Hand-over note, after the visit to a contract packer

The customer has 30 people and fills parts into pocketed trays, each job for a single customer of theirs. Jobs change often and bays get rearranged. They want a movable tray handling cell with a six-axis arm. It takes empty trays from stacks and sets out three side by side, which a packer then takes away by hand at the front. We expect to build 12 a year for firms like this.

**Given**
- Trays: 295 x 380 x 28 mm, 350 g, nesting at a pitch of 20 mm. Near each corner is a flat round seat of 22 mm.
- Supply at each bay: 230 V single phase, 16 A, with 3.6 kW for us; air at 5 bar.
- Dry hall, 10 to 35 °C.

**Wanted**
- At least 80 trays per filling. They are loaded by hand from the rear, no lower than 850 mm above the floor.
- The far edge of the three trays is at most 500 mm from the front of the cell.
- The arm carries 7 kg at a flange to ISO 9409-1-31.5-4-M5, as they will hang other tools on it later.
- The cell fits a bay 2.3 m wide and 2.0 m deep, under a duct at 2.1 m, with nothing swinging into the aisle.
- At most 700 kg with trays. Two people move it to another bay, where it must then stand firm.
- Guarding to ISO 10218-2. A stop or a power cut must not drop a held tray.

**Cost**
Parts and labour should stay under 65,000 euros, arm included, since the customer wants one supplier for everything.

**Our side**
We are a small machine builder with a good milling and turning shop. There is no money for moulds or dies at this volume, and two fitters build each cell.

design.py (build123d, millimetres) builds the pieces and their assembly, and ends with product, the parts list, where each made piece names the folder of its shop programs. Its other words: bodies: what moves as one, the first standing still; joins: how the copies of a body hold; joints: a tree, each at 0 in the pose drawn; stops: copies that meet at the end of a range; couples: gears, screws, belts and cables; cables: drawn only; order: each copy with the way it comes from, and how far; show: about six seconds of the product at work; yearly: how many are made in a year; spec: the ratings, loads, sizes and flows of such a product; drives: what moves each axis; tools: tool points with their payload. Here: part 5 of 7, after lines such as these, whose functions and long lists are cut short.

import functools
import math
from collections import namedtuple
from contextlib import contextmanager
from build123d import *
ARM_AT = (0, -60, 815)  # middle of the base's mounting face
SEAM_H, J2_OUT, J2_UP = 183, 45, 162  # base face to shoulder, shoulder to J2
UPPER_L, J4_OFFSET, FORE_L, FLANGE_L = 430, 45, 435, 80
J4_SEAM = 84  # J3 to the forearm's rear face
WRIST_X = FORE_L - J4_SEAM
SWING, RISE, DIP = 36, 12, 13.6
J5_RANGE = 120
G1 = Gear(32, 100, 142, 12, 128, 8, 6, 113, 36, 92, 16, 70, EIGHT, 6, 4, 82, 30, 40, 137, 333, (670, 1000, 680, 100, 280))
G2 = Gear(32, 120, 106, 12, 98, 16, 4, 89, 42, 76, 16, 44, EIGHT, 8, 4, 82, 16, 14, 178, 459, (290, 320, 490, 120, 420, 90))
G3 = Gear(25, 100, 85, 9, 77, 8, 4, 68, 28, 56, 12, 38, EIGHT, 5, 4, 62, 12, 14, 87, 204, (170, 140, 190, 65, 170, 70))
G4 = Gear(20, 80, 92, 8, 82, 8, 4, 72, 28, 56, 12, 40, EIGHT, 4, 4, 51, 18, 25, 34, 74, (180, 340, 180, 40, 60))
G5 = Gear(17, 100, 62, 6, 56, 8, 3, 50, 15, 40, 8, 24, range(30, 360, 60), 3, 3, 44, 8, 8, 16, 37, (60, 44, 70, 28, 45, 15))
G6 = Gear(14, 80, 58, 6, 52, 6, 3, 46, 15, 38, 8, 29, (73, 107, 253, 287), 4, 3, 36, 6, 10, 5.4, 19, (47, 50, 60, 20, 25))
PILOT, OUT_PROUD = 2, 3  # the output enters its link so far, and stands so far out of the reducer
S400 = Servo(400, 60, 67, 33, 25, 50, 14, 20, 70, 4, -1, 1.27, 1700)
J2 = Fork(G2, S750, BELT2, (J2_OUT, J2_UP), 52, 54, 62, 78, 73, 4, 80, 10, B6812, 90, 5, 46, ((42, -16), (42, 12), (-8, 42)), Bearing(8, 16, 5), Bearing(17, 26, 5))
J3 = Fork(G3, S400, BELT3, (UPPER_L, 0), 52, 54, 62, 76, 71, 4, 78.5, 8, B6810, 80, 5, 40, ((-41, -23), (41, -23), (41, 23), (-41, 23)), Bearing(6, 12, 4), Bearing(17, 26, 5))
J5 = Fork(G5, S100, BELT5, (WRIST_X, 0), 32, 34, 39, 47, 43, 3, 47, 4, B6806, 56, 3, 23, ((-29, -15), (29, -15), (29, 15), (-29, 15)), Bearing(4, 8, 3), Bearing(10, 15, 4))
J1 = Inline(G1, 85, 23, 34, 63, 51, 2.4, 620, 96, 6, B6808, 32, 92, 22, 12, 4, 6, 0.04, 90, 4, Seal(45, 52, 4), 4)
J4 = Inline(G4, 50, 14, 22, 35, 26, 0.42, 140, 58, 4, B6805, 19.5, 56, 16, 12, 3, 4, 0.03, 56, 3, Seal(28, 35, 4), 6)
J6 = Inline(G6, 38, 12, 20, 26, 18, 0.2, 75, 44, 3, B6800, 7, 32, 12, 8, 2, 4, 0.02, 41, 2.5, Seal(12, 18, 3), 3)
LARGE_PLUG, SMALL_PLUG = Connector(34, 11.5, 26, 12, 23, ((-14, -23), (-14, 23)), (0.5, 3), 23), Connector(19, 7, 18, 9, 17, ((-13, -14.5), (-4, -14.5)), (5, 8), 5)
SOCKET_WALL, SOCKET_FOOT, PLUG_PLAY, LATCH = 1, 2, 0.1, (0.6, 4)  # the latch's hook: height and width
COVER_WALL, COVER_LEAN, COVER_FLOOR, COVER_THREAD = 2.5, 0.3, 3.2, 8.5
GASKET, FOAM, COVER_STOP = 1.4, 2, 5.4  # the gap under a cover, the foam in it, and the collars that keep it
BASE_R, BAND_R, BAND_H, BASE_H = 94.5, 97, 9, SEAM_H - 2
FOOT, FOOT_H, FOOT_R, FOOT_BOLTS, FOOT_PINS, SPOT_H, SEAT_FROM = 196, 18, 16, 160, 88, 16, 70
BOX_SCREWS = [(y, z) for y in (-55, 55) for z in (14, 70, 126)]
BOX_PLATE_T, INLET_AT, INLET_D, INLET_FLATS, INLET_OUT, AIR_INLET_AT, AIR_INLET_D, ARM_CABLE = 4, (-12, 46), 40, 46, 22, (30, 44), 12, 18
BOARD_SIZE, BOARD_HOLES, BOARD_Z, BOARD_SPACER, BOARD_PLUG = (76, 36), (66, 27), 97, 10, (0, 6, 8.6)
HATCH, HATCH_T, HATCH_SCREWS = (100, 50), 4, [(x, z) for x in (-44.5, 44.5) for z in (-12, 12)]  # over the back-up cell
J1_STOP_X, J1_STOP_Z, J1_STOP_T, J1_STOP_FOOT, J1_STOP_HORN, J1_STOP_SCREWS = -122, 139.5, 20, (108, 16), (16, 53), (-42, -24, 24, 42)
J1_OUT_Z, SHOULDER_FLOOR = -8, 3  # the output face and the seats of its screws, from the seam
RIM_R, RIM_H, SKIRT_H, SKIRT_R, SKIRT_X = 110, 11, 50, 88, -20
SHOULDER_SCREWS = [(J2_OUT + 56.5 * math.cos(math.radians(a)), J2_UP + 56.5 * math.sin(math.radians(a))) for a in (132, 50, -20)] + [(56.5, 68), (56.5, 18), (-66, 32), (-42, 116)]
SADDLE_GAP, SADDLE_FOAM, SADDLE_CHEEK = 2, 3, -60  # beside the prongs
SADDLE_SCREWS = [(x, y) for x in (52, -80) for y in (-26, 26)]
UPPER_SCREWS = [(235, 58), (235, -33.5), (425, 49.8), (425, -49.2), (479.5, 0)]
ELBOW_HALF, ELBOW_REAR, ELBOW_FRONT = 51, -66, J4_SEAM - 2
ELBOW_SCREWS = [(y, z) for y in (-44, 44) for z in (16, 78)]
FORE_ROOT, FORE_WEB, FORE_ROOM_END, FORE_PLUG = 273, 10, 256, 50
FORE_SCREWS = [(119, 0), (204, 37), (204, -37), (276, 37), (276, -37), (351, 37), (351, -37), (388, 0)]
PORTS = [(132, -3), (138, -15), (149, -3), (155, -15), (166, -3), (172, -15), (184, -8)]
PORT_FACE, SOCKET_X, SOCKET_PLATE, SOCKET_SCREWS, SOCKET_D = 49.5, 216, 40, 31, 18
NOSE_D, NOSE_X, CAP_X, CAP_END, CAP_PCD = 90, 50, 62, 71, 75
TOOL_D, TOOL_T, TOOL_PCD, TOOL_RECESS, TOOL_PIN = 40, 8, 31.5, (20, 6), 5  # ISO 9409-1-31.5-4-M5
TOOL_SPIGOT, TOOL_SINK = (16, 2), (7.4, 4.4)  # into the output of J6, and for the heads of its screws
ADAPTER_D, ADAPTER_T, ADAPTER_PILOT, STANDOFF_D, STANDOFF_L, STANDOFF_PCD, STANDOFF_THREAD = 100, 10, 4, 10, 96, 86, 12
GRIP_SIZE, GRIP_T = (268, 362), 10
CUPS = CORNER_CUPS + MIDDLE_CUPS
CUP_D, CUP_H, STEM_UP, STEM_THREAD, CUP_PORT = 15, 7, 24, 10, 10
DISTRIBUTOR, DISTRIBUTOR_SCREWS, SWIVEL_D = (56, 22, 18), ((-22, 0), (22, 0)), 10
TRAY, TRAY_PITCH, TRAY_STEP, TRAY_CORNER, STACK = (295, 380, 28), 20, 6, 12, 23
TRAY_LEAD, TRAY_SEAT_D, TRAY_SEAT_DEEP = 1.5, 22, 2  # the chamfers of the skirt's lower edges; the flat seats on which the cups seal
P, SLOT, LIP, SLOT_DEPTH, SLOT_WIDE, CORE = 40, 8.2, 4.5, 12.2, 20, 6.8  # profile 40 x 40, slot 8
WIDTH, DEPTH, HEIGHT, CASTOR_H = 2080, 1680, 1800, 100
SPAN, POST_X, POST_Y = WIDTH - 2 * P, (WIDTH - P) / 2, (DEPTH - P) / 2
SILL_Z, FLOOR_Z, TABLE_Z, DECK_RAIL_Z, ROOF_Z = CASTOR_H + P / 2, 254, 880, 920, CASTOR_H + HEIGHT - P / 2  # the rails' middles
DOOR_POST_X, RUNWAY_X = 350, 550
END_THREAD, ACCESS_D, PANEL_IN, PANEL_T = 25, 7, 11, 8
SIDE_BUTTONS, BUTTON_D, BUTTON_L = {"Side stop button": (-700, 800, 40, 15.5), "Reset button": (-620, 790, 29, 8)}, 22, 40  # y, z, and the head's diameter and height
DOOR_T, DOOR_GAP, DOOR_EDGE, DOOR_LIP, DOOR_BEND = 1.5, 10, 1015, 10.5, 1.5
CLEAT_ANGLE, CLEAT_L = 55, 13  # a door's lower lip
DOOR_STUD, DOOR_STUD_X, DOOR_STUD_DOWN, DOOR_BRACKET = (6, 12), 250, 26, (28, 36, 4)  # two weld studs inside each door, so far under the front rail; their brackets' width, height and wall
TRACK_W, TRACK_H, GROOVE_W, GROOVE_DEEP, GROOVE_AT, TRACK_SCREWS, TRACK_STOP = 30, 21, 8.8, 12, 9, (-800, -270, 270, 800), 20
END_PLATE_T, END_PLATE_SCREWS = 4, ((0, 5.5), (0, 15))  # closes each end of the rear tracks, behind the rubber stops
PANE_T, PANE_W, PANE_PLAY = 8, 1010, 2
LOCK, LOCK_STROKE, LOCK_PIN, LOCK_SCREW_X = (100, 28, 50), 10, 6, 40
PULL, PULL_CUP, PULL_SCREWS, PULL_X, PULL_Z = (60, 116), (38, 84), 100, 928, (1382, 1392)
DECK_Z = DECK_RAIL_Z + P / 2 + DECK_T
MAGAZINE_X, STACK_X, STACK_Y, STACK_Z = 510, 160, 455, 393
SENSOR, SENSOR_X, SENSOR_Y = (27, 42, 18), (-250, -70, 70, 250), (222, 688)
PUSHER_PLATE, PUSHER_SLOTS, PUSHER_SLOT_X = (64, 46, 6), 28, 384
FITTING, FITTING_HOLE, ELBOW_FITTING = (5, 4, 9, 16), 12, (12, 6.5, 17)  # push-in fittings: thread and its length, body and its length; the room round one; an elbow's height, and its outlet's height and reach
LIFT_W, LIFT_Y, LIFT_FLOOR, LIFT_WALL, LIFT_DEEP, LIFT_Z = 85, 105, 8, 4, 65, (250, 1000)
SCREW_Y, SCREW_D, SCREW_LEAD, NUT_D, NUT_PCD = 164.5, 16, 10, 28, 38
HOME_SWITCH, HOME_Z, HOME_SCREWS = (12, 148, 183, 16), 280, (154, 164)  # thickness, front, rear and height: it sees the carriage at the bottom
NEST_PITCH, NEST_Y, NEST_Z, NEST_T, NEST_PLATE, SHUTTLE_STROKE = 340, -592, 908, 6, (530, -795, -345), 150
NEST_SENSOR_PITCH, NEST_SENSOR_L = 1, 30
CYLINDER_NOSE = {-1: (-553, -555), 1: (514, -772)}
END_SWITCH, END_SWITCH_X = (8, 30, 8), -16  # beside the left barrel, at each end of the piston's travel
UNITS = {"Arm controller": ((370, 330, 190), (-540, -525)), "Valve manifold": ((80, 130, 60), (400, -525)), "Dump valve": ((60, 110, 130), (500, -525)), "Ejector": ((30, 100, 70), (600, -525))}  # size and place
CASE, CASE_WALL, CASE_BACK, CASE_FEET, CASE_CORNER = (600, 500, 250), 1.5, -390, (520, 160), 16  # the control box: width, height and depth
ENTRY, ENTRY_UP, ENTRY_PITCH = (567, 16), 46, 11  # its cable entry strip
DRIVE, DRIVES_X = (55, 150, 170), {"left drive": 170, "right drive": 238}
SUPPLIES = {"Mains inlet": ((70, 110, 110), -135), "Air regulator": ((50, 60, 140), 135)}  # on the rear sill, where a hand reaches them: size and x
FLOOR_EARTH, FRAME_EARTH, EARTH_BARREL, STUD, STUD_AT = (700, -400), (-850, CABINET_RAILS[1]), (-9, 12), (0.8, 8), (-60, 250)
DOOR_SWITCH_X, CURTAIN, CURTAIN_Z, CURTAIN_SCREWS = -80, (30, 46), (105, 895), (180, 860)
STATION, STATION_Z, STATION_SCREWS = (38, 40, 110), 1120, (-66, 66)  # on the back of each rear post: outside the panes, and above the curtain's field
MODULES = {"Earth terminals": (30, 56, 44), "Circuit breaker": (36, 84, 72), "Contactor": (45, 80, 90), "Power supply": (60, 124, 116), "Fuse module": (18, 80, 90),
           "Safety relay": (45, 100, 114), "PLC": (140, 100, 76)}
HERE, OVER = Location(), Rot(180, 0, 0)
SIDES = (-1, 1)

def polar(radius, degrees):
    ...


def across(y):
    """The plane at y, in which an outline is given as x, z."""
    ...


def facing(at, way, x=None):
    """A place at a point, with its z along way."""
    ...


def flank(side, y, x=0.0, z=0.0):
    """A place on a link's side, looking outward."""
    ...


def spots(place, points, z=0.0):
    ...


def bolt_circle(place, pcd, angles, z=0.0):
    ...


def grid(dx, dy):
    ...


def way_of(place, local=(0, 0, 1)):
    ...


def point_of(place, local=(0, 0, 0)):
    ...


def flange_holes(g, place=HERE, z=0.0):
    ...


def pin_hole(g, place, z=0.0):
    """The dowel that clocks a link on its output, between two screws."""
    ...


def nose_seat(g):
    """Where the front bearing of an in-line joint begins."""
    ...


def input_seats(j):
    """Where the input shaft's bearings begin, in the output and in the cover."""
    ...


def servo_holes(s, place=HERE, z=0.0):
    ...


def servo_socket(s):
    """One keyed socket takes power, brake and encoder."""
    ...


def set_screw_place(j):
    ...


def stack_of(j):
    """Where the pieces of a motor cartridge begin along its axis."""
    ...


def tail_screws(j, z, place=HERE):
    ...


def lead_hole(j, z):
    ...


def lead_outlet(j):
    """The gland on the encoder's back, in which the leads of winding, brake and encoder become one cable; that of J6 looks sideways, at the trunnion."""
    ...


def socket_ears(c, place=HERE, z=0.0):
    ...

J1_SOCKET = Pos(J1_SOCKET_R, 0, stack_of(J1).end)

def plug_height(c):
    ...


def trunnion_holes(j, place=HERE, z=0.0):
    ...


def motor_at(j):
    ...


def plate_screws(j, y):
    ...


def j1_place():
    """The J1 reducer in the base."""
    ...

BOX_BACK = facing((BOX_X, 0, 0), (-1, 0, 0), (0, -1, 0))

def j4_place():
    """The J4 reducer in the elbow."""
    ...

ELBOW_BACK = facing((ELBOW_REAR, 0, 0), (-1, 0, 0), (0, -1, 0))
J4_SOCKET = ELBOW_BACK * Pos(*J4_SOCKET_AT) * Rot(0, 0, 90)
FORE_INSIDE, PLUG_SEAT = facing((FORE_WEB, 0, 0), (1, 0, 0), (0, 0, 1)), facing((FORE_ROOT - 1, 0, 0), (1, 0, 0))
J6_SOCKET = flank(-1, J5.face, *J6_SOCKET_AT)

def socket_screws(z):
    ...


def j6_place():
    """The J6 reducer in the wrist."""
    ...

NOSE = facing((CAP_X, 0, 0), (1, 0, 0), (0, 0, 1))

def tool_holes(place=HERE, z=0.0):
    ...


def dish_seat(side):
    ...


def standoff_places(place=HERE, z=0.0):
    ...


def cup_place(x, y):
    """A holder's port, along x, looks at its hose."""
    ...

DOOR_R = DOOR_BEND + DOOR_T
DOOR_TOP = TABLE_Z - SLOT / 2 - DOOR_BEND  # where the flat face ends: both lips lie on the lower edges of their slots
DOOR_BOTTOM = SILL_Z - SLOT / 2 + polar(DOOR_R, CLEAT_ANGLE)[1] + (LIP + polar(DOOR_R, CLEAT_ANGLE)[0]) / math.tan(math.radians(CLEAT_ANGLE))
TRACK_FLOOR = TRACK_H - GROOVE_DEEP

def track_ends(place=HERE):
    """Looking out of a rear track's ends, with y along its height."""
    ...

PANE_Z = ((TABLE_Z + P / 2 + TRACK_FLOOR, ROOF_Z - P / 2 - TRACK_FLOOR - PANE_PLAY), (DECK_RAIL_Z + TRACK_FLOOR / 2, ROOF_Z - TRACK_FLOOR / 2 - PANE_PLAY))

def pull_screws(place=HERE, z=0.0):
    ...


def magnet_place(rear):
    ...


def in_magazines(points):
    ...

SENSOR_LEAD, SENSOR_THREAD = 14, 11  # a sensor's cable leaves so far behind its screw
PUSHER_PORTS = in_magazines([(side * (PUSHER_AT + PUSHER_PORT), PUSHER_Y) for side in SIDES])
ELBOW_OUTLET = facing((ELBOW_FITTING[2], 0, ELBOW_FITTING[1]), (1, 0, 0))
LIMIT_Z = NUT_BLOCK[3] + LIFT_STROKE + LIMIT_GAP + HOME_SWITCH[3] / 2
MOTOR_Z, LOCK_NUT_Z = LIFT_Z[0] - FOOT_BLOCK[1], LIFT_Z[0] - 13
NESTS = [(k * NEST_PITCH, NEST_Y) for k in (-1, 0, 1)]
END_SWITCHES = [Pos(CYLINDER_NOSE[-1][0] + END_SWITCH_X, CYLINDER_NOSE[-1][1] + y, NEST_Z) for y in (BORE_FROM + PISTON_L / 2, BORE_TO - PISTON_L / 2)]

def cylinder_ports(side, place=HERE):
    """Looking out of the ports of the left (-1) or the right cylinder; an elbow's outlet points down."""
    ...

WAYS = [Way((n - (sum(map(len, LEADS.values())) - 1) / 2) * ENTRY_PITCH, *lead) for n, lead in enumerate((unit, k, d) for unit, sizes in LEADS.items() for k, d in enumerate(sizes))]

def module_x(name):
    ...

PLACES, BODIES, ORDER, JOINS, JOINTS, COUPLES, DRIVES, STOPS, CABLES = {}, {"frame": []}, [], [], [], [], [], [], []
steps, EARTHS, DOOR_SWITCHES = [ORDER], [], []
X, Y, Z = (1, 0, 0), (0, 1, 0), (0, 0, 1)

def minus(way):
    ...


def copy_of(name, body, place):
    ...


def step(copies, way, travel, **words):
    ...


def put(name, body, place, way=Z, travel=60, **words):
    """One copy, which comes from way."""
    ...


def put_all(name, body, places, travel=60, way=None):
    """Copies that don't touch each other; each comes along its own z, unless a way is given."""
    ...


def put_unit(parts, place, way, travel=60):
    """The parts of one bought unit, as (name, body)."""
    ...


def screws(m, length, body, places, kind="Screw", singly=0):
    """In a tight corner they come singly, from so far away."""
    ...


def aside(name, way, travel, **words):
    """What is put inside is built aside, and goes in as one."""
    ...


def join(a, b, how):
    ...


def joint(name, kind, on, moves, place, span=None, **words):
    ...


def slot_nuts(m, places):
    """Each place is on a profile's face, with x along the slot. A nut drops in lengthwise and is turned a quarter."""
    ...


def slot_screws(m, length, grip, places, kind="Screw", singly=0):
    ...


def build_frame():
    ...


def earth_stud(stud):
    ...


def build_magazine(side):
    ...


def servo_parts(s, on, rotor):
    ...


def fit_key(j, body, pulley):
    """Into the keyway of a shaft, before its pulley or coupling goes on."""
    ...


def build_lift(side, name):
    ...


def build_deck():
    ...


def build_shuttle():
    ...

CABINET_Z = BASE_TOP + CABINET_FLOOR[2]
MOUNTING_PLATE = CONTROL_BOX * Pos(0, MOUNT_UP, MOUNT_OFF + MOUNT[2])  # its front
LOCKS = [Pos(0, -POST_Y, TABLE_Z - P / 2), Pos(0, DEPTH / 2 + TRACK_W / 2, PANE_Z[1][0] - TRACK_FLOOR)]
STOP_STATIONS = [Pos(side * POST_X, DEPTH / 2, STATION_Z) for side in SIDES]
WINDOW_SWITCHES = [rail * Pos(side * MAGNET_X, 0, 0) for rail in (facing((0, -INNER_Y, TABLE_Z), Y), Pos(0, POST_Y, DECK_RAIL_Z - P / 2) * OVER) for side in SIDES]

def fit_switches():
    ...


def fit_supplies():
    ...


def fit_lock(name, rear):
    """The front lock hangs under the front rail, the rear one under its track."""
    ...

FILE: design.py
def close_track(track, place):
    """A rubber stop in each groove's end, and a screwed plate behind each pair."""
    for x, y in grid(SPAN + TRACK_STOP, 2 * GROOVE_AT):
        stop = place * Pos(x, y, TRACK_FLOOR)
        join(put("Track stop", "frame", stop, way_of(stop, (math.copysign(1, x), 0, 0)), 30), track, "glue")
    put_all("Track end plate", "frame", track_ends(place), 20)
    screws(4, 16, "frame", [p for end in track_ends(place) for p in spots(end, END_PLATE_SCREWS, END_PLATE_T)])


def build_windows():
    """The panes are slid into the lower track from its ends, and the upper track is slid over them."""
    for rear, y, out in ((0, -POST_Y, -1), (1, DEPTH / 2 + TRACK_W / 2, 1)):
        (bottom, top), name = PANE_Z[rear], ("Front", "Rear")[rear]
        tracks = [Pos(0, y, bottom - TRACK_FLOOR), Pos(0, y, top + PANE_PLAY + TRACK_FLOOR) * Rot(0, 180, 0)]
        nuts = [t * (flank(1, -TRACK_W / 2, x, TRACK_FLOOR / 2) if rear else Pos(x, 0, 0)) for t in tracks for x in TRACK_SCREWS]
        slot_nuts(4, nuts)
        with aside(f"{name} window", (0, out, 0), 80):
            track = put(f"{name} track", "frame", tracks[0])
            for side in SIDES:
                body, middle = f"{name.lower()} pane {'left' if side < 0 else 'right'}", (side * PULL_X, y + side * GROOVE_AT, PULL_Z[rear])
                outward = facing(middle, (0, out, 0))
                with aside(body, (side, 0, 0), PANE_W + 40):
                    face = facing(middle, (0, -side, 0), (side, 0, 0)) * Pos(0, 0, -PANE_T / 2)
                    pane = put(f"{name} pane", body, face)
                    join(put("Switch magnet", body, face * magnet_place(rear), Y, 20), pane, "glue")
                    put("Pull", body, outward * Pos(0, 0, PANE_T / 2), (0, out, 0))
                    put("Pull back", body, outward * OVER * Pos(0, 0, PANE_T / 2), (0, -out, 0))
                    screws(3, 10, body, pull_screws(outward * OVER, PANE_T / 2 + 3), "Button screw")
                joint(body, "slide", "frame", body, facing(middle, (-side, 0, 0)), (0, SPAN - PANE_W), after={f"{name.lower()} lock": LOCK_STROKE})
            upper = put(f"{name} track", "frame", tracks[1], X, WIDTH)
            if rear:
                close_track(track, tracks[0])
                close_track(upper, tracks[1])
        slot_screws(4, *((40, TRACK_W, nuts) if rear else (30, TRACK_H, nuts, "Sunk screw", 450)))
        fit_lock(name, rear)


def hang_doors():
    """A door is hooked in by its lower lip, tilted up, and held by two nuts inside. Only a spanner through the open front window reaches them, so it comes off only at standstill."""
    middle = (DOOR_EDGE + DOOR_POST_X + DOOR_GAP / 2) / 2
    doors = (("Side door", -middle), ("Middle door", 0), ("Side door", middle))
    under_rail = lambda *offsets: [Pos(x + dx, -POST_Y, TABLE_Z - P / 2) * Rot(0, 180, 0) for _, x in doors for dx in offsets]
    brackets, switches = under_rail(-DOOR_STUD_X, DOOR_STUD_X), under_rail(DOOR_SWITCH_X)
    DOOR_SWITCHES.extend(switches)
    slot_nuts(6, brackets + switches)
    put_all("Door bracket", "frame", brackets, 20)
    put_all("Door switch", "frame", switches, 20)
    slot_screws(6, 14, DOOR_BRACKET[2], brackets, singly=60)
    slot_screws(6, 16, 6, switches, singly=60)
    tilt, (up, out) = {"at": [0, LIP - DEPTH / 2, SILL_Z - SLOT / 2], "axis": list(X), "angle": 3}, polar(1, CLEAT_ANGLE + 3)
    for k, (name, x) in enumerate(doors):
        face = flank(1, -DEPTH / 2 - DOOR_R, x, (DOOR_BOTTOM + DOOR_TOP) / 2)
        stud, studs = face * Pos(*STUD_AT, DOOR_T), [flank(1, -DEPTH / 2 - DOOR_BEND, x + side * DOOR_STUD_X, TABLE_Z - P / 2 - DOOR_STUD_DOWN) for side in SIDES]
        with aside(f"door {k + 1}", (0, -out, up), 40, turn=tilt):
            door = put(name, "frame", face)
            for each in (put("Earth stud", "frame", stud, Y, 20), *put_all("Door stud", "frame", studs, 20)):
                join(each, door, "weld")
            earth_stud(stud)
        for p in studs:  # down past the nest shuttle, and along under it
            put("Nut M6", "frame", p * Pos(0, 0, STUD[0] + DOOR_BRACKET[2]), None, path=[[0, 70, 0], [-800 - p.position.X, 0, 0], [0, 0, 1200]])


def load_trays():
    """A stack is loaded through the rear window, a few trays at a time at the deck's height; its lift steps down while the window is shut."""
    put("Tray", "gripper", GRIPPER * Pos(0, 0, GRIP_T + HOLDER_L + CUP_H - 0.3 - TRAY_SEAT_DEEP + TRAY[2]) * OVER, None, path=[[0, 0, -200], [0, -600, 0]])
    for side, lift in ((-1, "left lift"), (1, "right lift")):
        below = [c for c in BODIES[lift] if c.startswith("Platform")]
        for tier in range(STACK):
            trays = put_all("Tray", lift, [Pos(side * MAGAZINE_X + k * STACK_X, STACK_Y, STACK_Z + tier * TRAY_PITCH) for k in SIDES], 620 - tier * TRAY_PITCH)
            JOINS.extend([tray, under, "rests"] for tray, under in zip(trays, below))
            below = trays
    for tray in put_all("Tray", "shuttle", spots(HERE, NESTS, NEST_Z), 40):
        join(tray, "Nest plate-1", "rests")


# ---- the arm
ARM = Pos(*ARM_AT) * Rot(0, 0, -90)
SHOULDER = Pos(*ARM_AT) * Pos(0, 0, SEAM_H) * Rot(0, 0, -SWING)
UPPER = SHOULDER * Pos(J2_OUT, 0, J2_UP) * Rot(0, -RISE, 0)
ELBOW = UPPER * Pos(UPPER_L, 0, 0) * Rot(0, RISE + DIP, 0)
FOREARM = ELBOW * Pos(J4_SEAM, 0, J4_OFFSET)
WRIST = FOREARM * Pos(WRIST_X, 0, 0) * Rot(0, 90 - DIP, 0)
FLANGE = facing(point_of(WRIST, (FLANGE_L, 0, 0)), minus(Z))
GRIPPER = FLANGE * Pos(0, 0, ADAPTER_T + STANDOFF_L)
CUP_PLACES = [GRIPPER * Pos(0, 0, GRIP_T) * cup_place(x, y) for x, y in CUPS]
BASE_PLUG = ARM * BOX_BACK * Pos(*INLET_AT, BOX_PLATE_T + INLET_OUT)
BATTERY_HATCH = ARM * BOX_BACK * Pos(0, BOARD_Z, BOX_PLATE_T + GASKET)
BATTERY_BOARD = BATTERY_HATCH * OVER * Pos(0, 0, BOARD_SPACER)
HOLDER_L = round(GRIPPER.position.Z - GRIP_T - NEST_Z - TRAY[2] + TRAY_SEAT_DEEP - CUP_H)
POSE = {"j1": 90 - SWING, "j2": 90 - RISE, "j3": RISE + DIP, "j4": 0, "j5": 90 - DIP, "j6": 0}  # from upright and straight
AXES = {"j1": (-170, 170, 285), "j2": (-100, 135, 252), "j3": (-136, 153, 303), "j4": (-270, 270, 379), "j5": (-J5_RANGE, J5_RANGE, 379), "j6": (-360, 360, 606)}  # range, speed


def axis(name, on, moves, place, gear, torque, by):
    """Rated torque: the motor's through a reducer of 70 per cent efficiency, or the reducer's if that is less."""
    low, high, speed = AXES[name]
    joint(name, "hinge", on, moves, place, (low - POSE[name], high - POSE[name]))
    rated = 0.7 * torque * gear.ratio
    DRIVES.append({"joint": name, "by": by, "rated": round(min(rated, gear.rated), 1), "peak": round(min(3 * rated, gear.peak)), "speed": speed, "brake": True})


def reducer_copies(name, on, moves, turns, place, turned_to):
    """The output stands as its link does."""
    parts = (("circular spline", on, place), ("crossed roller outer", on, place), ("crossed roller inner", moves, turned_to), ("flexspline", moves, turned_to), ("wave generator", turns, place))
    return [copy_of(f"{name.upper()} {part}", body, at) for part, body, at in parts]


def bearing_parts(number, inner, outer):
    return [(f"Bearing {number} inner", inner), (f"Bearing {number} outer", outer)]


def clock(name, g, body, place, web):
    """The dowel is driven through the link's web into the output."""
    join(put_all(f"Dowel {g.pin}x{4 * g.pin - 4}", body, pin_hole(g, place, 1.5 - web - 2 * g.pin), 25)[0], f"{name} crossed roller inner-1", "press")


def fit_socket(name, c, body, place):
    put(f"{name} socket", body, place, way_of(place), 20)
    screws(3, 8, body, socket_ears(c, place, SOCKET_FOOT))


def plug_in(name, body, place, travel=20):
    join(put(f"{name} plug", body, place, way_of(place, X), travel), f"{name} socket-{len(PLACES[f'{name} socket'])}", "snap")


def inline_joint(name, j, number, on, moves, place, output, flange_screw, tail_screw):
    """A motor cartridge is built aside, and goes into its link with the motor first.
    The rear bearing's inner ring, and then the shaft's tail, are backed from the can's open rear while shaft and wave generator are pressed."""
    g, z, n, turns, back = j.gear, stack_of(j), name.upper(), f"{name} rotor", way_of(place)
    front, wall = minus(back), place * Pos(0, 0, g.thick + 0.1)
    with aside(f"{n} cartridge", front, z.end + 50):
        can = put(f"{n} motor can", on, place, back)
        bush = put(f"{n} lead bush", on, place, back, 20)
        inner, outer = put_unit(bearing_parts(number, turns, on), place * Pos(0, 0, z.wall), front)
        stator = put(f"{n} motor stator", on, place, front)
        with aside(f"{n} shaft", front, z.end + 10):
            shaft = put(f"{n} rotor shaft", turns, place, back)
            rotor = put(f"{n} motor rotor", turns, place, back, z.end)
        with aside(f"{n} grease wall", front, 50):
            plate = put(f"{n} seal plate", on, wall, front)
            seal = put(f"{n} shaft seal", on, wall, front, 20)
        *_, cup, cam = reducer = reducer_copies(name, on, moves, turns, place, output * OVER * Pos(0, 0, g.reach))
        nose, _ = rings = [copy_of(f"{n} front bearing {part}", body, place * Pos(0, 0, nose_seat(g))) for part, body in (("inner", turns), ("outer", moves))]
        step(reducer + rings, front, 60)  # wave generator and front bearing go onto the shaft first, and the cup over them; listed as one step
        _, disc = put_unit([(f"{n} brake", on), (f"{n} brake disc", turns)], place, back)
        _, ring = put_unit([(f"{n} encoder", on), (f"{n} encoder ring", turns)], place, back)
        screws(j.m, tail_screw, on, tail_screws(j, z.end, place))
        if j is J1:
            fit_socket("Large motor", LARGE_PLUG, on, place * J1_SOCKET)
    put_all(f"Screw M{g.m}x{flange_screw}", on, [p * OVER for p in flange_holes(g, place)], 70)
    JOINS.extend([a, b, "press"] for a, b in ((cam, shaft), (inner, shaft), (outer, can), (bush, can), (seal, plate)))
    JOINS.extend([a, b, "glue"] for a, b in ((rotor, shaft), (stator, can), (plate, can), (disc, shaft), (ring, shaft), (nose, shaft)))
    axis(name, on, moves, place * Pos(0, 0, -g.reach) * OVER, g, j.torque, [stator, rotor])
    joint(turns, "hinge", on, turns, place * OVER)
    COUPLES.append({"follows": turns, "drive": name, "ratio": -g.ratio, "between": [cam, cup], "unit": True})

def fork_joint(name, j, number, on, moves, fork, hub, piece, lengths):
    """The hub slides between the prongs; the reducer comes through one prong, the trunnion through the other."""
    g, s, n, belt, (flange_screw, output_screw, trunnion_screw, motor_screw, plate_screw) = j.gear, j.servo, name.upper(), j.belt, lengths
    drive, idle, shaft, turns = fork * flank(1, j.seat, *j.at), fork * flank(-1, j.seat, *j.at), f"{name} input", f"{name} rotor"
    out = way_of(drive)
    with aside(piece, way_of(hub, X if name != "j2" else (0.5, 0, 0.5)), 200):
        link = put(piece, moves, hub)
        _, outer = put_unit(bearing_parts(number, on, moves), hub * flank(-1, j.hub - j.bearing.width), minus(out))
    bearings = [copy_of(f"{n} {part} bearing", body, drive * Pos(0, 0, z)) for part, body, z in zip(("tip", "cover"), (moves, on), input_seats(j))]
    *_, cup, cam = reducer = reducer_copies(name, on, moves, shaft, drive, hub * flank(1, j.seat))
    step([*reducer, copy_of(f"{n} input cover", on, drive), *bearings], out, 80)
    screws(g.m, flange_screw, on, flange_holes(g, drive, g.thick))
    put_all(f"Screw M{g.out_m}x{output_screw}", moves, [p * OVER for p in bolt_circle(hub * flank(1, j.seat - g.reach - j.web), g.out_pcd, g.out_angles)], 2 * j.face)
    clock(n, g, moves, hub * flank(1, j.seat - g.reach - j.web) * OVER, j.web)
    put(f"{n} trunnion", on, idle, minus(out))
    screws(g.m, trunnion_screw, on, trunnion_holes(j, idle, j.flange_t))
    motor = fork * flank(1, j.motor_y, *motor_at(j))
    with aside(f"{n} motor", out, s.stator + s.brake + s.encoder + 20):
        stator, rotor, *_ = put_unit(servo_parts(s, on, turns), motor, out)
        put(f"{n} motor plate", on, motor * Pos(0, 0, j.plate) * OVER, out)
        screws(s.m, motor_screw, on, servo_holes(s, motor, j.plate))
    screws(s.m, plate_screw, on, [fork * p for p in plate_screws(j, j.motor_y + j.plate)])
    wheels = []
    for pulley, body, at in (("input pulley", shaft, j.at), ("pulley", turns, motor_at(j))):
        place = fork * flank(1, j.pulley_y, *at) * Rot(0, 0, -belt.slope)
        fit_key(j, body, place)
        wheels.append(put(f"{n} {pulley}", body, place, out, 30))
        screws(*belt.set_screw, body, [place * set_screw_place(j)], "Set screw")
    band = put(f"{n} belt", on, fork * flank(1, j.pulley_y, *j.at) * Rot(0, 0, -belt.slope), None, in_place="wound")
    join(outer, link, "press")
    axis(name, on, moves, fork * flank(1, 0, *j.at), g, s.torque, [stator, rotor])
    joint(shaft, "hinge", on, shaft, drive)
    joint(turns, "hinge", on, turns, motor)
    COUPLES.append({"follows": shaft, "drive": name, "ratio": -g.ratio, "between": [cam, cup], "unit": True})
    COUPLES.append({"follows": turns, "drive": shaft, "between": wheels[::-1], "belt": band})


def close_covers(link, j, body, frame, points):
    for side, kind in ((1, "belt"), (-1, "cable")):
        out = way_of(frame, (0, side, 0))
        put(f"{link} gasket", body, frame * across(side * (j.face + GASKET / 2) + FOAM / 2).location, out, 40)
        put(f"{link} {kind} cover", body, frame, out, 40)
        screws(3, 10, body, [frame * flank(side, j.face + GASKET + COVER_FLOOR, x, z) for x, z in points])


def build_arm():
    put("Base", "frame", ARM)
    put("J1 stop", "frame", ARM * Pos(J1_STOP_X, 0, J1_STOP_Z))
    screws(8, 30, "frame", [ARM * Pos(J1_STOP_X, y, J1_STOP_Z + J1_STOP_FOOT[1]) for y in J1_STOP_SCREWS])
    inline_joint("j1", J1, 6808, "frame", "shoulder", ARM * j1_place(), SHOULDER * Pos(0, 0, J1_OUT_Z), 30, 40)
    plug_in("Large motor", "frame", ARM * j1_place() * J1_SOCKET, 120)
    back = ARM * BOX_BACK
    with aside("connector plate", way_of(back), 60):
        put("Connector plate", "frame", back, way_of(back))
        put("Base socket", "frame", back * Pos(*INLET_AT, BOX_PLATE_T), way_of(back))
        put("Air inlet", "frame", back * Pos(*AIR_INLET_AT, BOX_PLATE_T), way_of(back))
        put("Socket nut", "frame", back * Pos(*INLET_AT) * OVER, minus(way_of(back)))
        put("Union nut", "frame", back * Pos(*AIR_INLET_AT) * OVER, minus(way_of(back)))
    screws(4, 10, "frame", spots(back, BOX_SCREWS, BOX_PLATE_T))
    put("Hatch gasket", "frame", BATTERY_HATCH * Pos(0, 0, -(GASKET + FOAM) / 2), way_of(back))
    with aside("battery hatch", way_of(back), 60):
        put("Battery hatch", "frame", BATTERY_HATCH, way_of(back))
        put_all("Board spacer", "frame", spots(BATTERY_HATCH * OVER, grid(*BOARD_HOLES)))
        screws(3, 8, "frame", spots(BATTERY_HATCH, grid(*BOARD_HOLES), HATCH_T))
        put("Battery board", "frame", BATTERY_BOARD, minus(way_of(back)))
        screws(3, 6, "frame", spots(BATTERY_BOARD, grid(*BOARD_HOLES), 1.6))
    screws(3, 10, "frame", spots(BATTERY_HATCH, HATCH_SCREWS, HATCH_T))
    join(put("J1 seal", "frame", ARM * Pos(0, 0, BASE_H)), "Base-1", "glue")
    put("J1 cable tube", "shoulder", ARM * j1_place(), Z, 160)
    put("Shoulder", "shoulder", SHOULDER)
    screws(6, 25, "shoulder", bolt_circle(SHOULDER, G1.out_pcd, G1.out_angles, SHOULDER_FLOOR))
    clock("J1", G1, "shoulder", SHOULDER * Pos(0, 0, SHOULDER_FLOOR), SHOULDER_FLOOR - J1_OUT_Z)
    with aside("saddle", Z, 200):
        saddle = put("Saddle cover", "shoulder", SHOULDER)
        for side in SIDES:
            join(put("Saddle seal", "shoulder", SHOULDER * Pos(0, side * (J2.gap - SADDLE_GAP + SADDLE_FOAM / 2) - SADDLE_FOAM / 2, 0), way_of(SHOULDER, (0, side, 0)), 10), saddle, "glue")
    screws(3, 10, "shoulder", spots(SHOULDER, SADDLE_SCREWS, SKIRT_H + 4))
    fork_joint("j2", J2, 6812, "shoulder", "upper arm", SHOULDER, UPPER, "Upper arm", (20, 20, 12, 10, 10))
    fork_joint("j3", J3, 6810, "upper arm", "elbow", UPPER, ELBOW, "Elbow", (16, 16, 12, 10, 10))
    inline_joint("j4", J4, 6805, "elbow", "forearm", ELBOW * j4_place(), FOREARM * facing((PILOT, 0, 0), X, Z), 20, 35)
    fit_socket("Small motor", SMALL_PLUG, "elbow", ELBOW * J4_SOCKET)
    plug_in("Small motor", "elbow", ELBOW * J4_SOCKET)
    ahead = way_of(FOREARM, X)
    join(put("J4 seal", "elbow", ELBOW * facing((ELBOW_FRONT, 0, J4_OFFSET), X), ahead), "Elbow-1", "press")
    put("J4 cable tube", "forearm", ELBOW * j4_place(), ahead, 120)
    put("Forearm", "forearm", FOREARM, ahead)
    screws(4, 16, "forearm", bolt_circle(FOREARM * FORE_INSIDE, G4.out_pcd, G4.out_angles))
    clock("J4", G4, "forearm", FOREARM * FORE_INSIDE, FORE_WEB - PILOT)
    join(put("Hole plug", "forearm", FOREARM * PLUG_SEAT, ahead, 140), "Forearm-1", "press")
    put_all("Port plug", "forearm", spots(FOREARM, PORTS, PORT_FACE))
    put("Tool socket", "forearm", FOREARM * Pos(SOCKET_X, 0, PORT_FACE), way_of(FOREARM))
    screws(3, 8, "forearm", [FOREARM * p for p in socket_screws(PORT_FACE + 2)])
    fork_joint("j5", J5, 6806, "forearm", "wrist", FOREARM, WRIST, "Wrist", (10, 10, 8, 8, 8))
    inline_joint("j6", J6, 6800, "wrist", "gripper", WRIST * j6_place(), FLANGE * Pos(0, 0, -TOOL_T), 16, 25)
    put("Wrist cap", "wrist", WRIST * NOSE, minus(Z))
    screws(3, 12, "wrist", bolt_circle(WRIST * NOSE, CAP_PCD, range(45, 360, 90), CAP_END - CAP_X - 4))
    fit_socket("Small motor", SMALL_PLUG, "forearm", FOREARM * J6_SOCKET)
    plug_in("Small motor", "forearm", FOREARM * J6_SOCKET)
    close_covers("Shoulder", J2, "shoulder", SHOULDER, SHOULDER_SCREWS)
    close_covers("Upper arm", J3, "upper arm", UPPER, UPPER_SCREWS)
    close_covers("Forearm", J5, "forearm", FOREARM, FORE_SCREWS)
    for plug, kind in zip(put_all("Gauge plug", "forearm", [FOREARM * dish_seat(side) for side in SIDES], 20), ("cable", "belt")):
        join(plug, f"Forearm {kind} cover-1", "press")
    for name, z in (("Elbow gasket", (GASKET - FOAM) / 2), ("Elbow cover", GASKET)):
        put(name, "elbow", ELBOW * ELBOW_BACK * Pos(0, 0, z), None, path=[way_of(ELBOW, (-12, 0, 0)), way_of(ELBOW, (0, 0, 150))])
    screws(3, 10, "elbow", spots(ELBOW * ELBOW_BACK, ELBOW_SCREWS, GASKET + 4), singly=30)


def build_gripper():
    flange, down, under = put("Tool flange", "gripper", FLANGE, minus(Z)), minus(Z), GRIPPER * Pos(0, 0, GRIP_T)
    screws(4, 10, "gripper", bolt_circle(FLANGE, G6.out_pcd, G6.out_angles, -TOOL_SINK[1]))
    clock("J6", G6, "gripper", FLANGE, TOOL_T)
    join(put("Dowel 5x14", "gripper", FLANGE * Pos(TOOL_PCD / 2, 0, -TOOL_T), down), flange, "press")
    with aside("adapter", down, 90):
        adapter = put("Adapter", "gripper", FLANGE, down)
        join(put("Hose sleeve", "gripper", FLANGE, Z, 30), adapter, "glue")
        put_all("Standoff", "gripper", standoff_places(FLANGE, ADAPTER_T))
        screws(5, 20, "gripper", [p * OVER for p in standoff_places(FLANGE)], "Sunk screw")
    put_all("Screw M5x12", "gripper", tool_holes(FLANGE, ADAPTER_T - 5.5), STANDOFF_L + 20)
    with aside("gripper plate", down, 30):
        put("Gripper plate", "gripper", GRIPPER, down)
        put("Vacuum distributor", "gripper", under, down)
        screws(4, 25, "gripper", spots(under, DISTRIBUTOR_SCREWS, DISTRIBUTOR[2]))
        put_all("Cup holder", "gripper", CUP_PLACES)
        put_all("Nut M10", "gripper", [p * OVER for p in spots(GRIPPER, CUPS)])
        put_all("Suction cup", "gripper", spots(under, CUPS, HOLDER_L))
    screws(5, 20, "gripper", standoff_places(under), "Sunk screw")


build_frame()
for side, name in ((-1, "left lift"), (1, "right lift")):
    build_magazine(side)
    build_lift(side, name)
build_deck()
fit_switches()
fit_supplies()
build_shuttle()
with aside("arm", None, 0, path=[[0, 0, 180], [0, -1200, 0]]):
    build_arm()
    build_gripper()
for place in spots(ARM, grid(FOOT_BOLTS, FOOT_BOLTS), SPOT_H):
    put("Screw M10x35", "frame", place, None, path=[[0, 0, 90], [math.copysign(70, place.position.X), 0, 0], [0, 0, 110], [0, -1000, 0]])
put("Base plug", "frame", BASE_PLUG, Y, 30)
load_trays()
build_windows()
hang_doors()


# ======================================================================== cables and hoses
def through(body, place, lane=(0, 0)):
    """The point at which a cable passes a place along its z."""
    return [body, point_of(place, (*lane, 0)), way_of(place)]


def gates(body, frame, *rows):
    """Places on a link that a harness passes: a point, its way, and the way in which the harness is wide."""
    return [(body, frame * facing(at, way, Vector(wide).project_to_plane(Plane((0, 0, 0), z_dir=way)))) for at, way, wide in rows]


def passes(body, frame, *rows):
    return [[body, point_of(frame, at), way_of(frame, Vector(way).normalized())] for at, way in rows]


def cable(d, points, finish="black rubber"):
    CABLES.append({"d": d, "finish": finish, "through": points})


def laid(d, corners, finish="black rubber", body="frame", start=()):
    """A cable along straight runs, with a bend of four diameters at each corner; start: the points on a moving body from which it hangs."""
    corners = [Vector(c) for c in corners]
    ways = [(b - a).normalized() for a, b in zip(corners, corners[1:])]
    points = [(corners[0], ways[0])]
    for corner, before, after in zip(corners[1:], ways, ways[1:]):
        reach = 4 * d * math.tan(math.radians(before.get_angle(after) / 2))
        points += [(corner - before * reach, before), (corner + after * reach, after)]
    points = [p for p, q in zip(points, [*points[1:], (corners[-1],)]) if (p[0] - q[0]).length > 1 or p is points[0]]
    cable(d, [*start, *passes(body, HERE, *points, (corners[-1], ways[-1]))], finish)


# The arm's harness: diameter, and place across the bundle. Each motor's cable carries its power, brake and encoder.
LANES = {"j2": (8, (-8.9, -0.3)), "j3": (7, (8.9, -2.6)), "j4": (6, (7.9, 3.9)), "j5": (6, (2.2, -2.2)), "tool": (4, (2.9, 2.9)), "j6": (6, (-2.2, 2.2)), "air": (4, (-2.9, -2.9))}
ORANGE, MAINS, EARTH, AIR, HOSE = "orange rubber", "grey rubber", "green rubber", "blue plastic", "clear"
DUCT_Y, HOSE_Y, OVER_BOX = CASE_BACK + 35, CASE_BACK + 60, CABINET_Z + CASE[1] + 12  # cables and hoses run along the control box's back


def wire_arm():
    back, down, left = minus(X), minus(Z), minus(Y)
    inside = ARM * BOX_BACK * Pos(0, 0, -14)
    socket = [("frame", inside * Pos(*INLET_AT) * Rot(0, 180, 180))]
    base = gates("frame", ARM, ((-62, 0, 18), X, left), ((-26, 0, 18), X, left), ((0, 0, 44), Z, left))
    well = gates("shoulder", SHOULDER, ((0, 0, -25), Z, left), ((3.5, 0, 2), (0.25, 0, 1), left), ((9.5, 0, 20), (0.3, 0, 1), left), ((20, -30, 48), (0.1, -1, 0.2), down))
    shoulder = gates("shoulder", SHOULDER, ((23, -70, 62), (0, -1, 0.25), X), ((24, -90, 88), Z, X), ((J2_OUT, -90, J2_UP - 22), Z, X), ((J2_OUT, -68, J2_UP), Y, X))
    hub = gates("upper arm", UPPER, ((0, -40, 0), Y, X), ((32, -8, 0), X, left), ((140, -20, 12), X, Z))
    upper = gates("upper arm", UPPER, ((202, -61, 12), (1, -1, 0), Z), ((250, -85, 12), X, Z), ((UPPER_L - 20, -85, 0), X, Z), ((UPPER_L, -65, 0), Y, Z))
    elbow = gates("elbow", ELBOW, ((0, -34, 0), Y, Z), ((-22, -12, 2), back, Z))
    twist = gates("elbow", ELBOW, ((-45, -6, 24), Z, X), ((-24, 0, J4_OFFSET), X, down)) + gates("forearm", FOREARM, ((14, 0, 0), X, down))
    fore = gates("forearm", FOREARM, ((105, -12, 12), X, Y), ((160, -41, 15), (1, -0.8, 0), Y), ((200, -50, 15), X, Y))
    to_wrist = gates("forearm", FOREARM, ((WRIST_X - 17, -50.5, 0), X, Y))[0]
    j5 = [through("forearm", FOREARM * flank(1, -J5.gap, WRIST_X), lane) for lane in ((2.2, -2.2), (2.2, 2.2))]

    def motor(body, frame, j):
        return [through(body, frame * flank(1, j.motor_y, *motor_at(j)) * servo_socket(j.servo) * OVER)]

    def tail(body, place, c, way):
        """Where a cable enters the back of a socket (way 1) or of its plug (-1)."""
        return [through(body, place * facing((-c.socket_l if way > 0 else c.length - c.enters, 0, plug_height(c)), (way, 0, 0)))]

    def flying_lead(body, socket_place, run, motor_body, place, j):
        """A motor's own cable, from its plug to the gland on its encoder."""
        start = through(body, socket_place * facing((SMALL_PLUG.length - SMALL_PLUG.enters, 0, plug_height(SMALL_PLUG)), X))
        cable(LANES["j6"][0], [start, *run, *[through(motor_body, place * lead_outlet(j) * Pos(0, 0, z) * OVER) for z in (1, -j.lead)]], ORANGE)

    for body, place, j in (("frame", ARM * j1_place(), J1), ("elbow", ELBOW * j4_place(), J4), ("wrist", WRIST * j6_place(), J6)):  # from the encoder's back to the winding
        cable(j.lead, [through(body, place * lead_hole(j, z)[0] * OVER) for z in (stack_of(j).end, stack_of(j).wall - 1)], ORANGE)
    flying_lead("elbow", ELBOW * J4_SOCKET, passes("elbow", ELBOW, ((-54, -18, 75), (1, 0.6, 0))), "elbow", ELBOW * j4_place(), J4)
    flying_lead("forearm", FOREARM * J6_SOCKET, [through(*to_wrist, LANES["j6"][1]), j5[0]], "wrist", WRIST * j6_place(), J6)
    to_j3 = socket + base + well + shoulder + hub
    to_j5 = to_j3 + upper + elbow + twist
    under = GRIPPER * Pos(0, 0, GRIP_T)
    ends = {
        "j2": (socket + base + well, passes("shoulder", SHOULDER, ((23, -45, 55), left)) + motor("shoulder", SHOULDER, J2)),
        "j3": (to_j3, motor("upper arm", UPPER, J3)),
        "j4": (to_j3 + upper + elbow, passes("elbow", ELBOW, ((-52, -22, 10), (-1, -0.3, 0))) + tail("elbow", ELBOW * J4_SOCKET, SMALL_PLUG, 1)),
        "j5": (to_j5, passes("forearm", FOREARM, ((120, -20, -3), X)) + motor("forearm", FOREARM, J5)),
        "tool": (to_j5, passes("forearm", FOREARM, ((140, 2, 25), X), ((SOCKET_X - 15, 0, 25), X), ((SOCKET_X, 0, PORT_FACE - 9), Z))),
        "j6": (to_j5 + fore, tail("forearm", FOREARM * J6_SOCKET, SMALL_PLUG, 1)),
        "air": (base + well + shoulder + hub + upper + elbow + twist + fore, passes("forearm", FOREARM, ((240, -51, -15), X), ((275, -51, -15), X)) + [through(*to_wrist, LANES["air"][1]), j5[1]] + passes("wrist", WRIST, ((-12, -13, -2), Y), ((0, 0, 0), X))
                + passes("gripper", FLANGE, ((0, 0, -TOOL_T), Z)) + passes("gripper", under, ((0, 0, 0), Z))),
    }
    for name, (trunk, end) in ends.items():
        d, lane = LANES[name]
        start = [through("frame", inside * Pos(*AIR_INLET_AT, 2) * OVER)] if name == "air" else []
        cable(d, start + [through(body, place, lane) for body, place in trunk] + end, AIR if name == "air" else ORANGE)
    cable(8, [through(*socket[0], (-6, 9)), *tail("frame", ARM * j1_place() * J1_SOCKET, LARGE_PLUG, -1)], ORANGE)
    cable(3, [through(*socket[0], (2, -11)), *passes("frame", ARM, ((-100, 4, 76), Z)), through("frame", BATTERY_BOARD * Pos(*BOARD_PLUG) * OVER)])
    for x, y in CUPS:
        port = (math.copysign(DISTRIBUTOR[0] / 2, x), math.copysign(7, y)) if x else (0, math.copysign(DISTRIBUTOR[1] / 2, y))
        corners = [port, (x, port[1])] if x else [port]
        laid(4, [*[point_of(under, (*c, CUP_PORT)) for c in corners], point_of(under * cup_place(x, y), (5, 0, CUP_PORT))], HOSE, "gripper")


IN_BOX = {**{name: (module_x(name), size) for name, size in MODULES.items()}, **{name: (x, DRIVE) for name, x in DRIVES_X.items()}}
free_ways = list(WAYS)


def terminal(name, face, dx, row):
    """In the top (1) or bottom (-1) face of a module in the control box."""
    x, size = IN_BOX[name]
    return point_of(MOUNTING_PLATE, (x + dx, face * size[1] / 2, 14 + 7 * row))


def port(name, dx, dy):
    """In the top of a unit on the cabinet's floor."""
    size, (x, y) = UNITS[name]
    return x + dx, y + dy, CABINET_Z + size[2]


def rising(point, high, out=(0, 0)):
    """So far out from a point, then up or down to a height."""
    x, y = point[0] + out[0], point[1] + out[1]
    return [point, *[(x, y, point[2])] * any(out), (x, y, high)]


def level_run(d, start, x, y):
    """Along y and then along x, or straight there if one leg is too short for its bends."""
    room = min(abs(x - start[0]), abs(y - start[1])) > 8 * d
    return [*[(start[0], y, start[2])] * room, (x, y, start[2])]


def lead(unit, d, corners, finish="black rubber", start=()):
    """On from its last corner to the back of the control box, through a way of the cable entry, and up to its terminal."""
    way = next(w for w in free_ways if (w.unit, w.d) == (unit, d))
    free_ways.remove(way)
    columns, low = IN_BOX[unit][1][0] // 8, CABINET_Z + ENTRY_UP
    x, y, z = terminal(unit, -1, 8 * (way.k % columns - (columns - 1) / 2), way.k // columns)
    laid(d, [*corners, *level_run(d, corners[-1], way.x, DUCT_Y), (way.x, DUCT_Y, low), (way.x, y, low), (way.x, y, low + 60), (x, y, low + 145), (x, y, z)], finish, start=start)


def hose(d, corners, end, finish=HOSE, start=()):
    """On from its last corner along the back of the control box, and down into a port."""
    laid(d, [*corners, *level_run(d, corners[-1], end[0], HOSE_Y), (*end[:2], corners[-1][2]), end], finish, start=start)


def trunk(k, y, z):
    """From under the deck, down behind the pedestal and forward past it, in lane k."""
    drop, lane, low = 5 * k - 40, math.copysign(100 + 4.5 * (k % 5), k - 3.5), 185 + 5 * (k // 5)
    return [(drop, y, z), (drop, y, low), (lane, 250, low), (lane, -200, 230 + 4.5 * k)]


def from_supply(name, dx, high):
    size, x = SUPPLIES[name]
    return [(x + dx, POST_Y - size[0] / 2, 223), (x + dx, 200, 223), (x + dx, -200, high)]


def hanging(x, y, z, high):
    """From under the shuttle to the frame behind it, so that it only slackens over the stroke."""
    return {"corners": rising((x, y + SHUTTLE_STROKE, 720), high), "start": passes("shuttle", HERE, ((x, y, z), minus(Z)), ((x, y, TABLE_Z - P / 2), minus(Z)))}


def wire_control_box():
    jumpers = [(7, "Circuit breaker", "Contactor"), (5, "Circuit breaker", "Power supply"), (4, "Power supply", "Fuse module"), (4, "Contactor", "Safety relay"),
               (4, "Fuse module", "Safety relay"), (4, "Fuse module", "PLC"), (4, "Safety relay", "PLC")]
    jumpers += [(d, source, drive) for drive in DRIVES_X for d, source in ((6, "Contactor"), (4, "Fuse module"), (4, "Safety relay"))]
    for k, (d, a, b) in enumerate(jumpers):
        start, end = (rising(terminal(name, 1, side * (IN_BOX[name][1][0] / 2 - 5), k % 5), 555 + 6 * k) for name, side in ((a, -1), (b, 1)))
        laid(d, start + end[::-1], MAINS)
    lead("Circuit breaker", 7, from_supply("Mains inlet", 0, 260), MAINS)
    lead("Earth terminals", 4, from_supply("Mains inlet", -12, 270), EARTH)
    for side, lug in zip(SIDES, EARTHS):  # mounting plate and lid
        (x, y, z), end = point_of(MOUNTING_PLATE, (module_x("Earth terminals") + 6 * side, 0, MODULES["Earth terminals"][2])), point_of(lug)
        laid(4, [(x, y, z), (x, y - 40, z), (end[0], y - 40, end[2]), end], EARTH)
    for k, lug in enumerate(EARTHS[2:]):
        on_door = way_of(lug)[1] > 0.5
        lead("Earth terminals", 4, rising(point_of(lug), OVER_BOX + 5 * k, (0, 70)) if on_door else rising(point_of(lug), 230 + 5 * k), EARTH)
    for k, (unit, d) in enumerate((("Circuit breaker", 5), ("Contactor", 7), ("Safety relay", 5), ("PLC", 5), ("left drive", 5), ("right drive", 5))):
        lead(unit, d, rising(port("Arm controller", 150 - 20 * k, 80), 380 + 8 * k), MAINS)
    for k, (unit, d, name) in enumerate((("PLC", 5, "Valve manifold"), ("Safety relay", 4, "Dump valve"), ("PLC", 4, "Ejector"))):
        lead(unit, d, rising(port(name, 0, -40), 440 + 8 * k))


def wire_drives():
    for side, name in zip(SIDES, DRIVES_X):
        socket = point_of(Pos(side * MAGAZINE_X, SCREW_Y, MOTOR_Z) * Rot(0, 0, 180 * (side < 0)) * servo_socket(S400))
        lead(name, 7, rising(socket, 280, (-side * 80, 0)), ORANGE)
        lead(name, 3, rising((side * MAGAZINE_X + LIFT_W / 2 + HOME_SWITCH[0], HOME_SWITCH[2] - 8, HOME_Z), 320, (30, 0)))
        lead(name, 3, rising((side * MAGAZINE_X + LIFT_W / 2 - LIFT_WALL, HOME_SWITCH[2] - 6, LIMIT_Z), 330, (14, 0)))
    (x, y, z), (u, v, _) = point_of(BASE_PLUG, (0, 0, 36)), port("Arm controller", 160, UNITS["Arm controller"][0][1] / 2)
    laid(ARM_CABLE, [(u, v, 300), (u, -200, 300), (x, 225, 300), (x, 225, z), (x, y, z)], ORANGE)


def wire_guards():
    relay = functools.partial(lead, "Safety relay", 4)
    for left, right in (WINDOW_SWITCHES[:2], WINDOW_SWITCHES[2:]):  # each window's two switches lie in series
        laid(4, [point_of(left, (15, 12, 6)), point_of(left, (15, 55, 6)), point_of(right, (0, 55, 6)), point_of(right, (0, 12, 6))])
    for k, side, station in zip((0, 17), SIDES, STOP_STATIONS):  # down the post, and along the rail under the rear track
        (x, y, z), along, under = point_of(station, (side * 14, 8, -STATION[2] / 2)), DECK_RAIL_Z - 10, DECK_RAIL_Z - 60
        relay([(x, y, z), (x, y, along), (side * 115, y, along), (side * 115, y, under), (side * 115, 745, under), *trunk(k, 745, under)])
    for k, (x, y, z) in enumerate((point_of(WINDOW_SWITCHES[2], (-15, 12, 6)), point_of(LOCKS[1], (20, -LOCK[1] / 2, -35))), 1):
        relay([(x, y, z), (x, 745, z), *trunk(k, 745, z)])
    for k, side in enumerate(SIDES):
        (_, low, *run), y, under = trunk(3 + k, 750, 0), DEPTH / 2 + 8, CASTOR_H - 15
        relay([(side * (POST_X - CURTAIN[0] / 2), y, SILL_Z), (side * 55, y, SILL_Z), (side * 55, y, under), (side * 55, 750, under), (side * 55, *low[1:]), *run])
    in_front = [(point_of(WINDOW_SWITCHES[0], (-15, 12, 6)), (0, 0)), (point_of(LOCKS[0], (20, LOCK[1] / 2, -35)), (0, 30)), *[(point_of(p, (0, 8, 6)), (0, 40)) for p in DOOR_SWITCHES]]
    in_front += [((side * (POST_X + PANEL_T / 2 - BUTTON_L), y, z), (-side * 40, 0)) for y, z, *_ in SIDE_BUTTONS.values() for side in SIDES]
    for k, (point, out) in enumerate(in_front):
        relay(rising(point, OVER_BOX + 4 * k, out))


def wire_sensors():
    for k, (x, y) in enumerate(in_magazines([(x, SENSOR_Y[1] + SENSOR_LEAD) for x in SENSOR_X])):
        z = 930 - 3.5 * (k % 4)
        lead("PLC", 3, [(x, y, DECK_Z), (x, y, z), *trunk(5 + k, y, z)])
    for k, (x, y) in enumerate(NESTS):
        lead("PLC", 3, **hanging(x, y, NEST_Z - NEST_SENSOR_L, OVER_BOX + 4 * k))
    for k, place in enumerate(END_SWITCHES):
        x, y, z = point_of(place, (0, END_SWITCH[1] / 2, 3))
        lead("PLC", 3, [(x, y, z), *rising((x, y + 14, z), 550 + 4 * k, (-26, 0))])

def lay_hoses():
    hose(8, from_supply("Air regulator", 0, 340), port("Dump valve", 15, 35), AIR)
    hose(6, from_supply("Air regulator", 14, 325), port("Ejector", -6, 35), AIR)
    laid(8, rising(port("Dump valve", -15, -15), 320) + rising(port("Valve manifold", 20, -15), 320)[::-1], AIR)
    x, y, z = point_of(ARM * BOX_BACK, (*AIR_INLET_AT, BOX_PLATE_T + 4))
    hose(4, [*rising((x, y, z), 355, (0, 40)), (130, y + 40, 355)], port("Ejector", 6, 10), AIR)
    for k, (x, y) in enumerate(PUSHER_PORTS):
        z = 914 - 5 * (k % 2)
        hose(4, [(x, y, DECK_Z + PUSHER_PLATE[2] - FITTING[3]), (x, y, z), (x, 720, z), *trunk(13 + k, 720, z)], port("Valve manifold", 8 * k - 28, 45))
    for k, (left, right) in enumerate(zip(*[cylinder_ports(side, Pos(*CYLINDER_NOSE[side], NEST_Z)) for side in SIDES])):
        hose(4, rising(point_of(left * ELBOW_OUTLET), 470 + 6 * k), port("Valve manifold", 4 + 8 * k, 45))
        hose(4, end=port("Valve manifold", 20 + 8 * k, 45), **hanging(*point_of(right, (0, 0, FITTING[3])), 490 + 6 * k))


wire_arm()
wire_control_box()
wire_drives()
wire_guards()
wire_sensors()
lay_hoses()


# ======================================================================== what each piece is
ALU, EXTRUDED, CAST, IRON, STEEL, ACETAL = "aluminium 6061-T6", "aluminium 6063-T6", "aluminium A356", "cast iron", "mild steel S235", "acetal (POM)"
ANODISED, GREY, ARM_PAINT, PAINTED, DARK, BRIGHT = "#a9aecb anodised", "#9c9c9e anodised", "#a4a4a8 paint", "#9499ae paint", "#4c4c4e plastic", "bright steel"
RAIL, BALL_SCREW, SUPPORT = "profile rail 20, 740 long, with two flanged carriages", "ball screw 16 x 10, with a flanged nut", "fixed screw support 12, paired angular contact bearings"
PUSHER, CYLINDER = "single-acting compact air cylinder 16 x 15", "double-acting air cylinder 25 x 150 with square caps, stop tubes, end cushions and magnetic piston"
GUIDED_CYLINDER, CONTROL_CASE = f"{CYLINDER}, long nose and floating joint", "steel enclosure 600 x 500 x 250 with screwed, gasketed lid, IP54"
FRONT_LOCK, REAR_LOCK = (f"solenoid guard lock 24 V 8 W, locked by its spring, with two monitoring contacts and two {kind} pins" for kind in ("long", "short"))


def made(name, material, finish):
    return {"folder": name.lower().replace(" ", "_").replace("-", "_"), "material": material, "finish": finish}


def bought(what, material, finish, grams, tapped=(), **words):
    return {"bought": what, "material": material, "finish": finish, "grams": round(grams, 1), **({"threads": tapped} if tapped else {}), **words}


def reducer_name(g):
    series, shaft = " short" * (g in (G5, G6)), ", input shaft on two sealed ball bearings" if g in (G2, G3, G5) else ", a sealed ball bearing for the hollow shaft"
    return f"strain wave reducer {g.size}{series} with crossed roller bearing and lip seal{shaft}, {g.ratio} to 1, {g.rated} N m"


def reducer_part(g, k, tapped=()):
    return bought(reducer_name(g), "alloy steel", BRIGHT, g.grams[k], tapped)


def reducer_bearing(g, b, share=1.0):
    return bought(reducer_name(g), "bearing steel", BRIGHT, share * 0.004 * (b.od**2 - b.bore**2) * b.width)


def seal_part(s):
    return bought(f"rotary shaft seal {s.bore} x {s.od} x {s.width}, FKM", "rubber FKM", "black rubber", 0.001 * (s.od**2 - s.bore**2) * s.width)


def servo_part(s, share, tapped=()):
    return bought(f"AC servo motor {s.frame} frame, 200 V {s.watts} W, {s.torque} N m, with 24 V spring brake and 20 bit absolute encoder", "alloy steel", "black paint", share * s.grams, tapped)


def frameless_part(j, share, finish):
    return bought(f"frameless servo motor {j.od} x {j.stack}, 200 V, {j.torque} N m", "electrical steel", finish, share * j.grams)


def brake_part(j, share):
    return bought(f"hollow spring-applied brake {j.brake_d}, 24 V, {1.3 * j.torque:.1f} N m", "mild steel", "blackened steel", share * 0.0036 * j.brake_d**2 * j.brake_l)
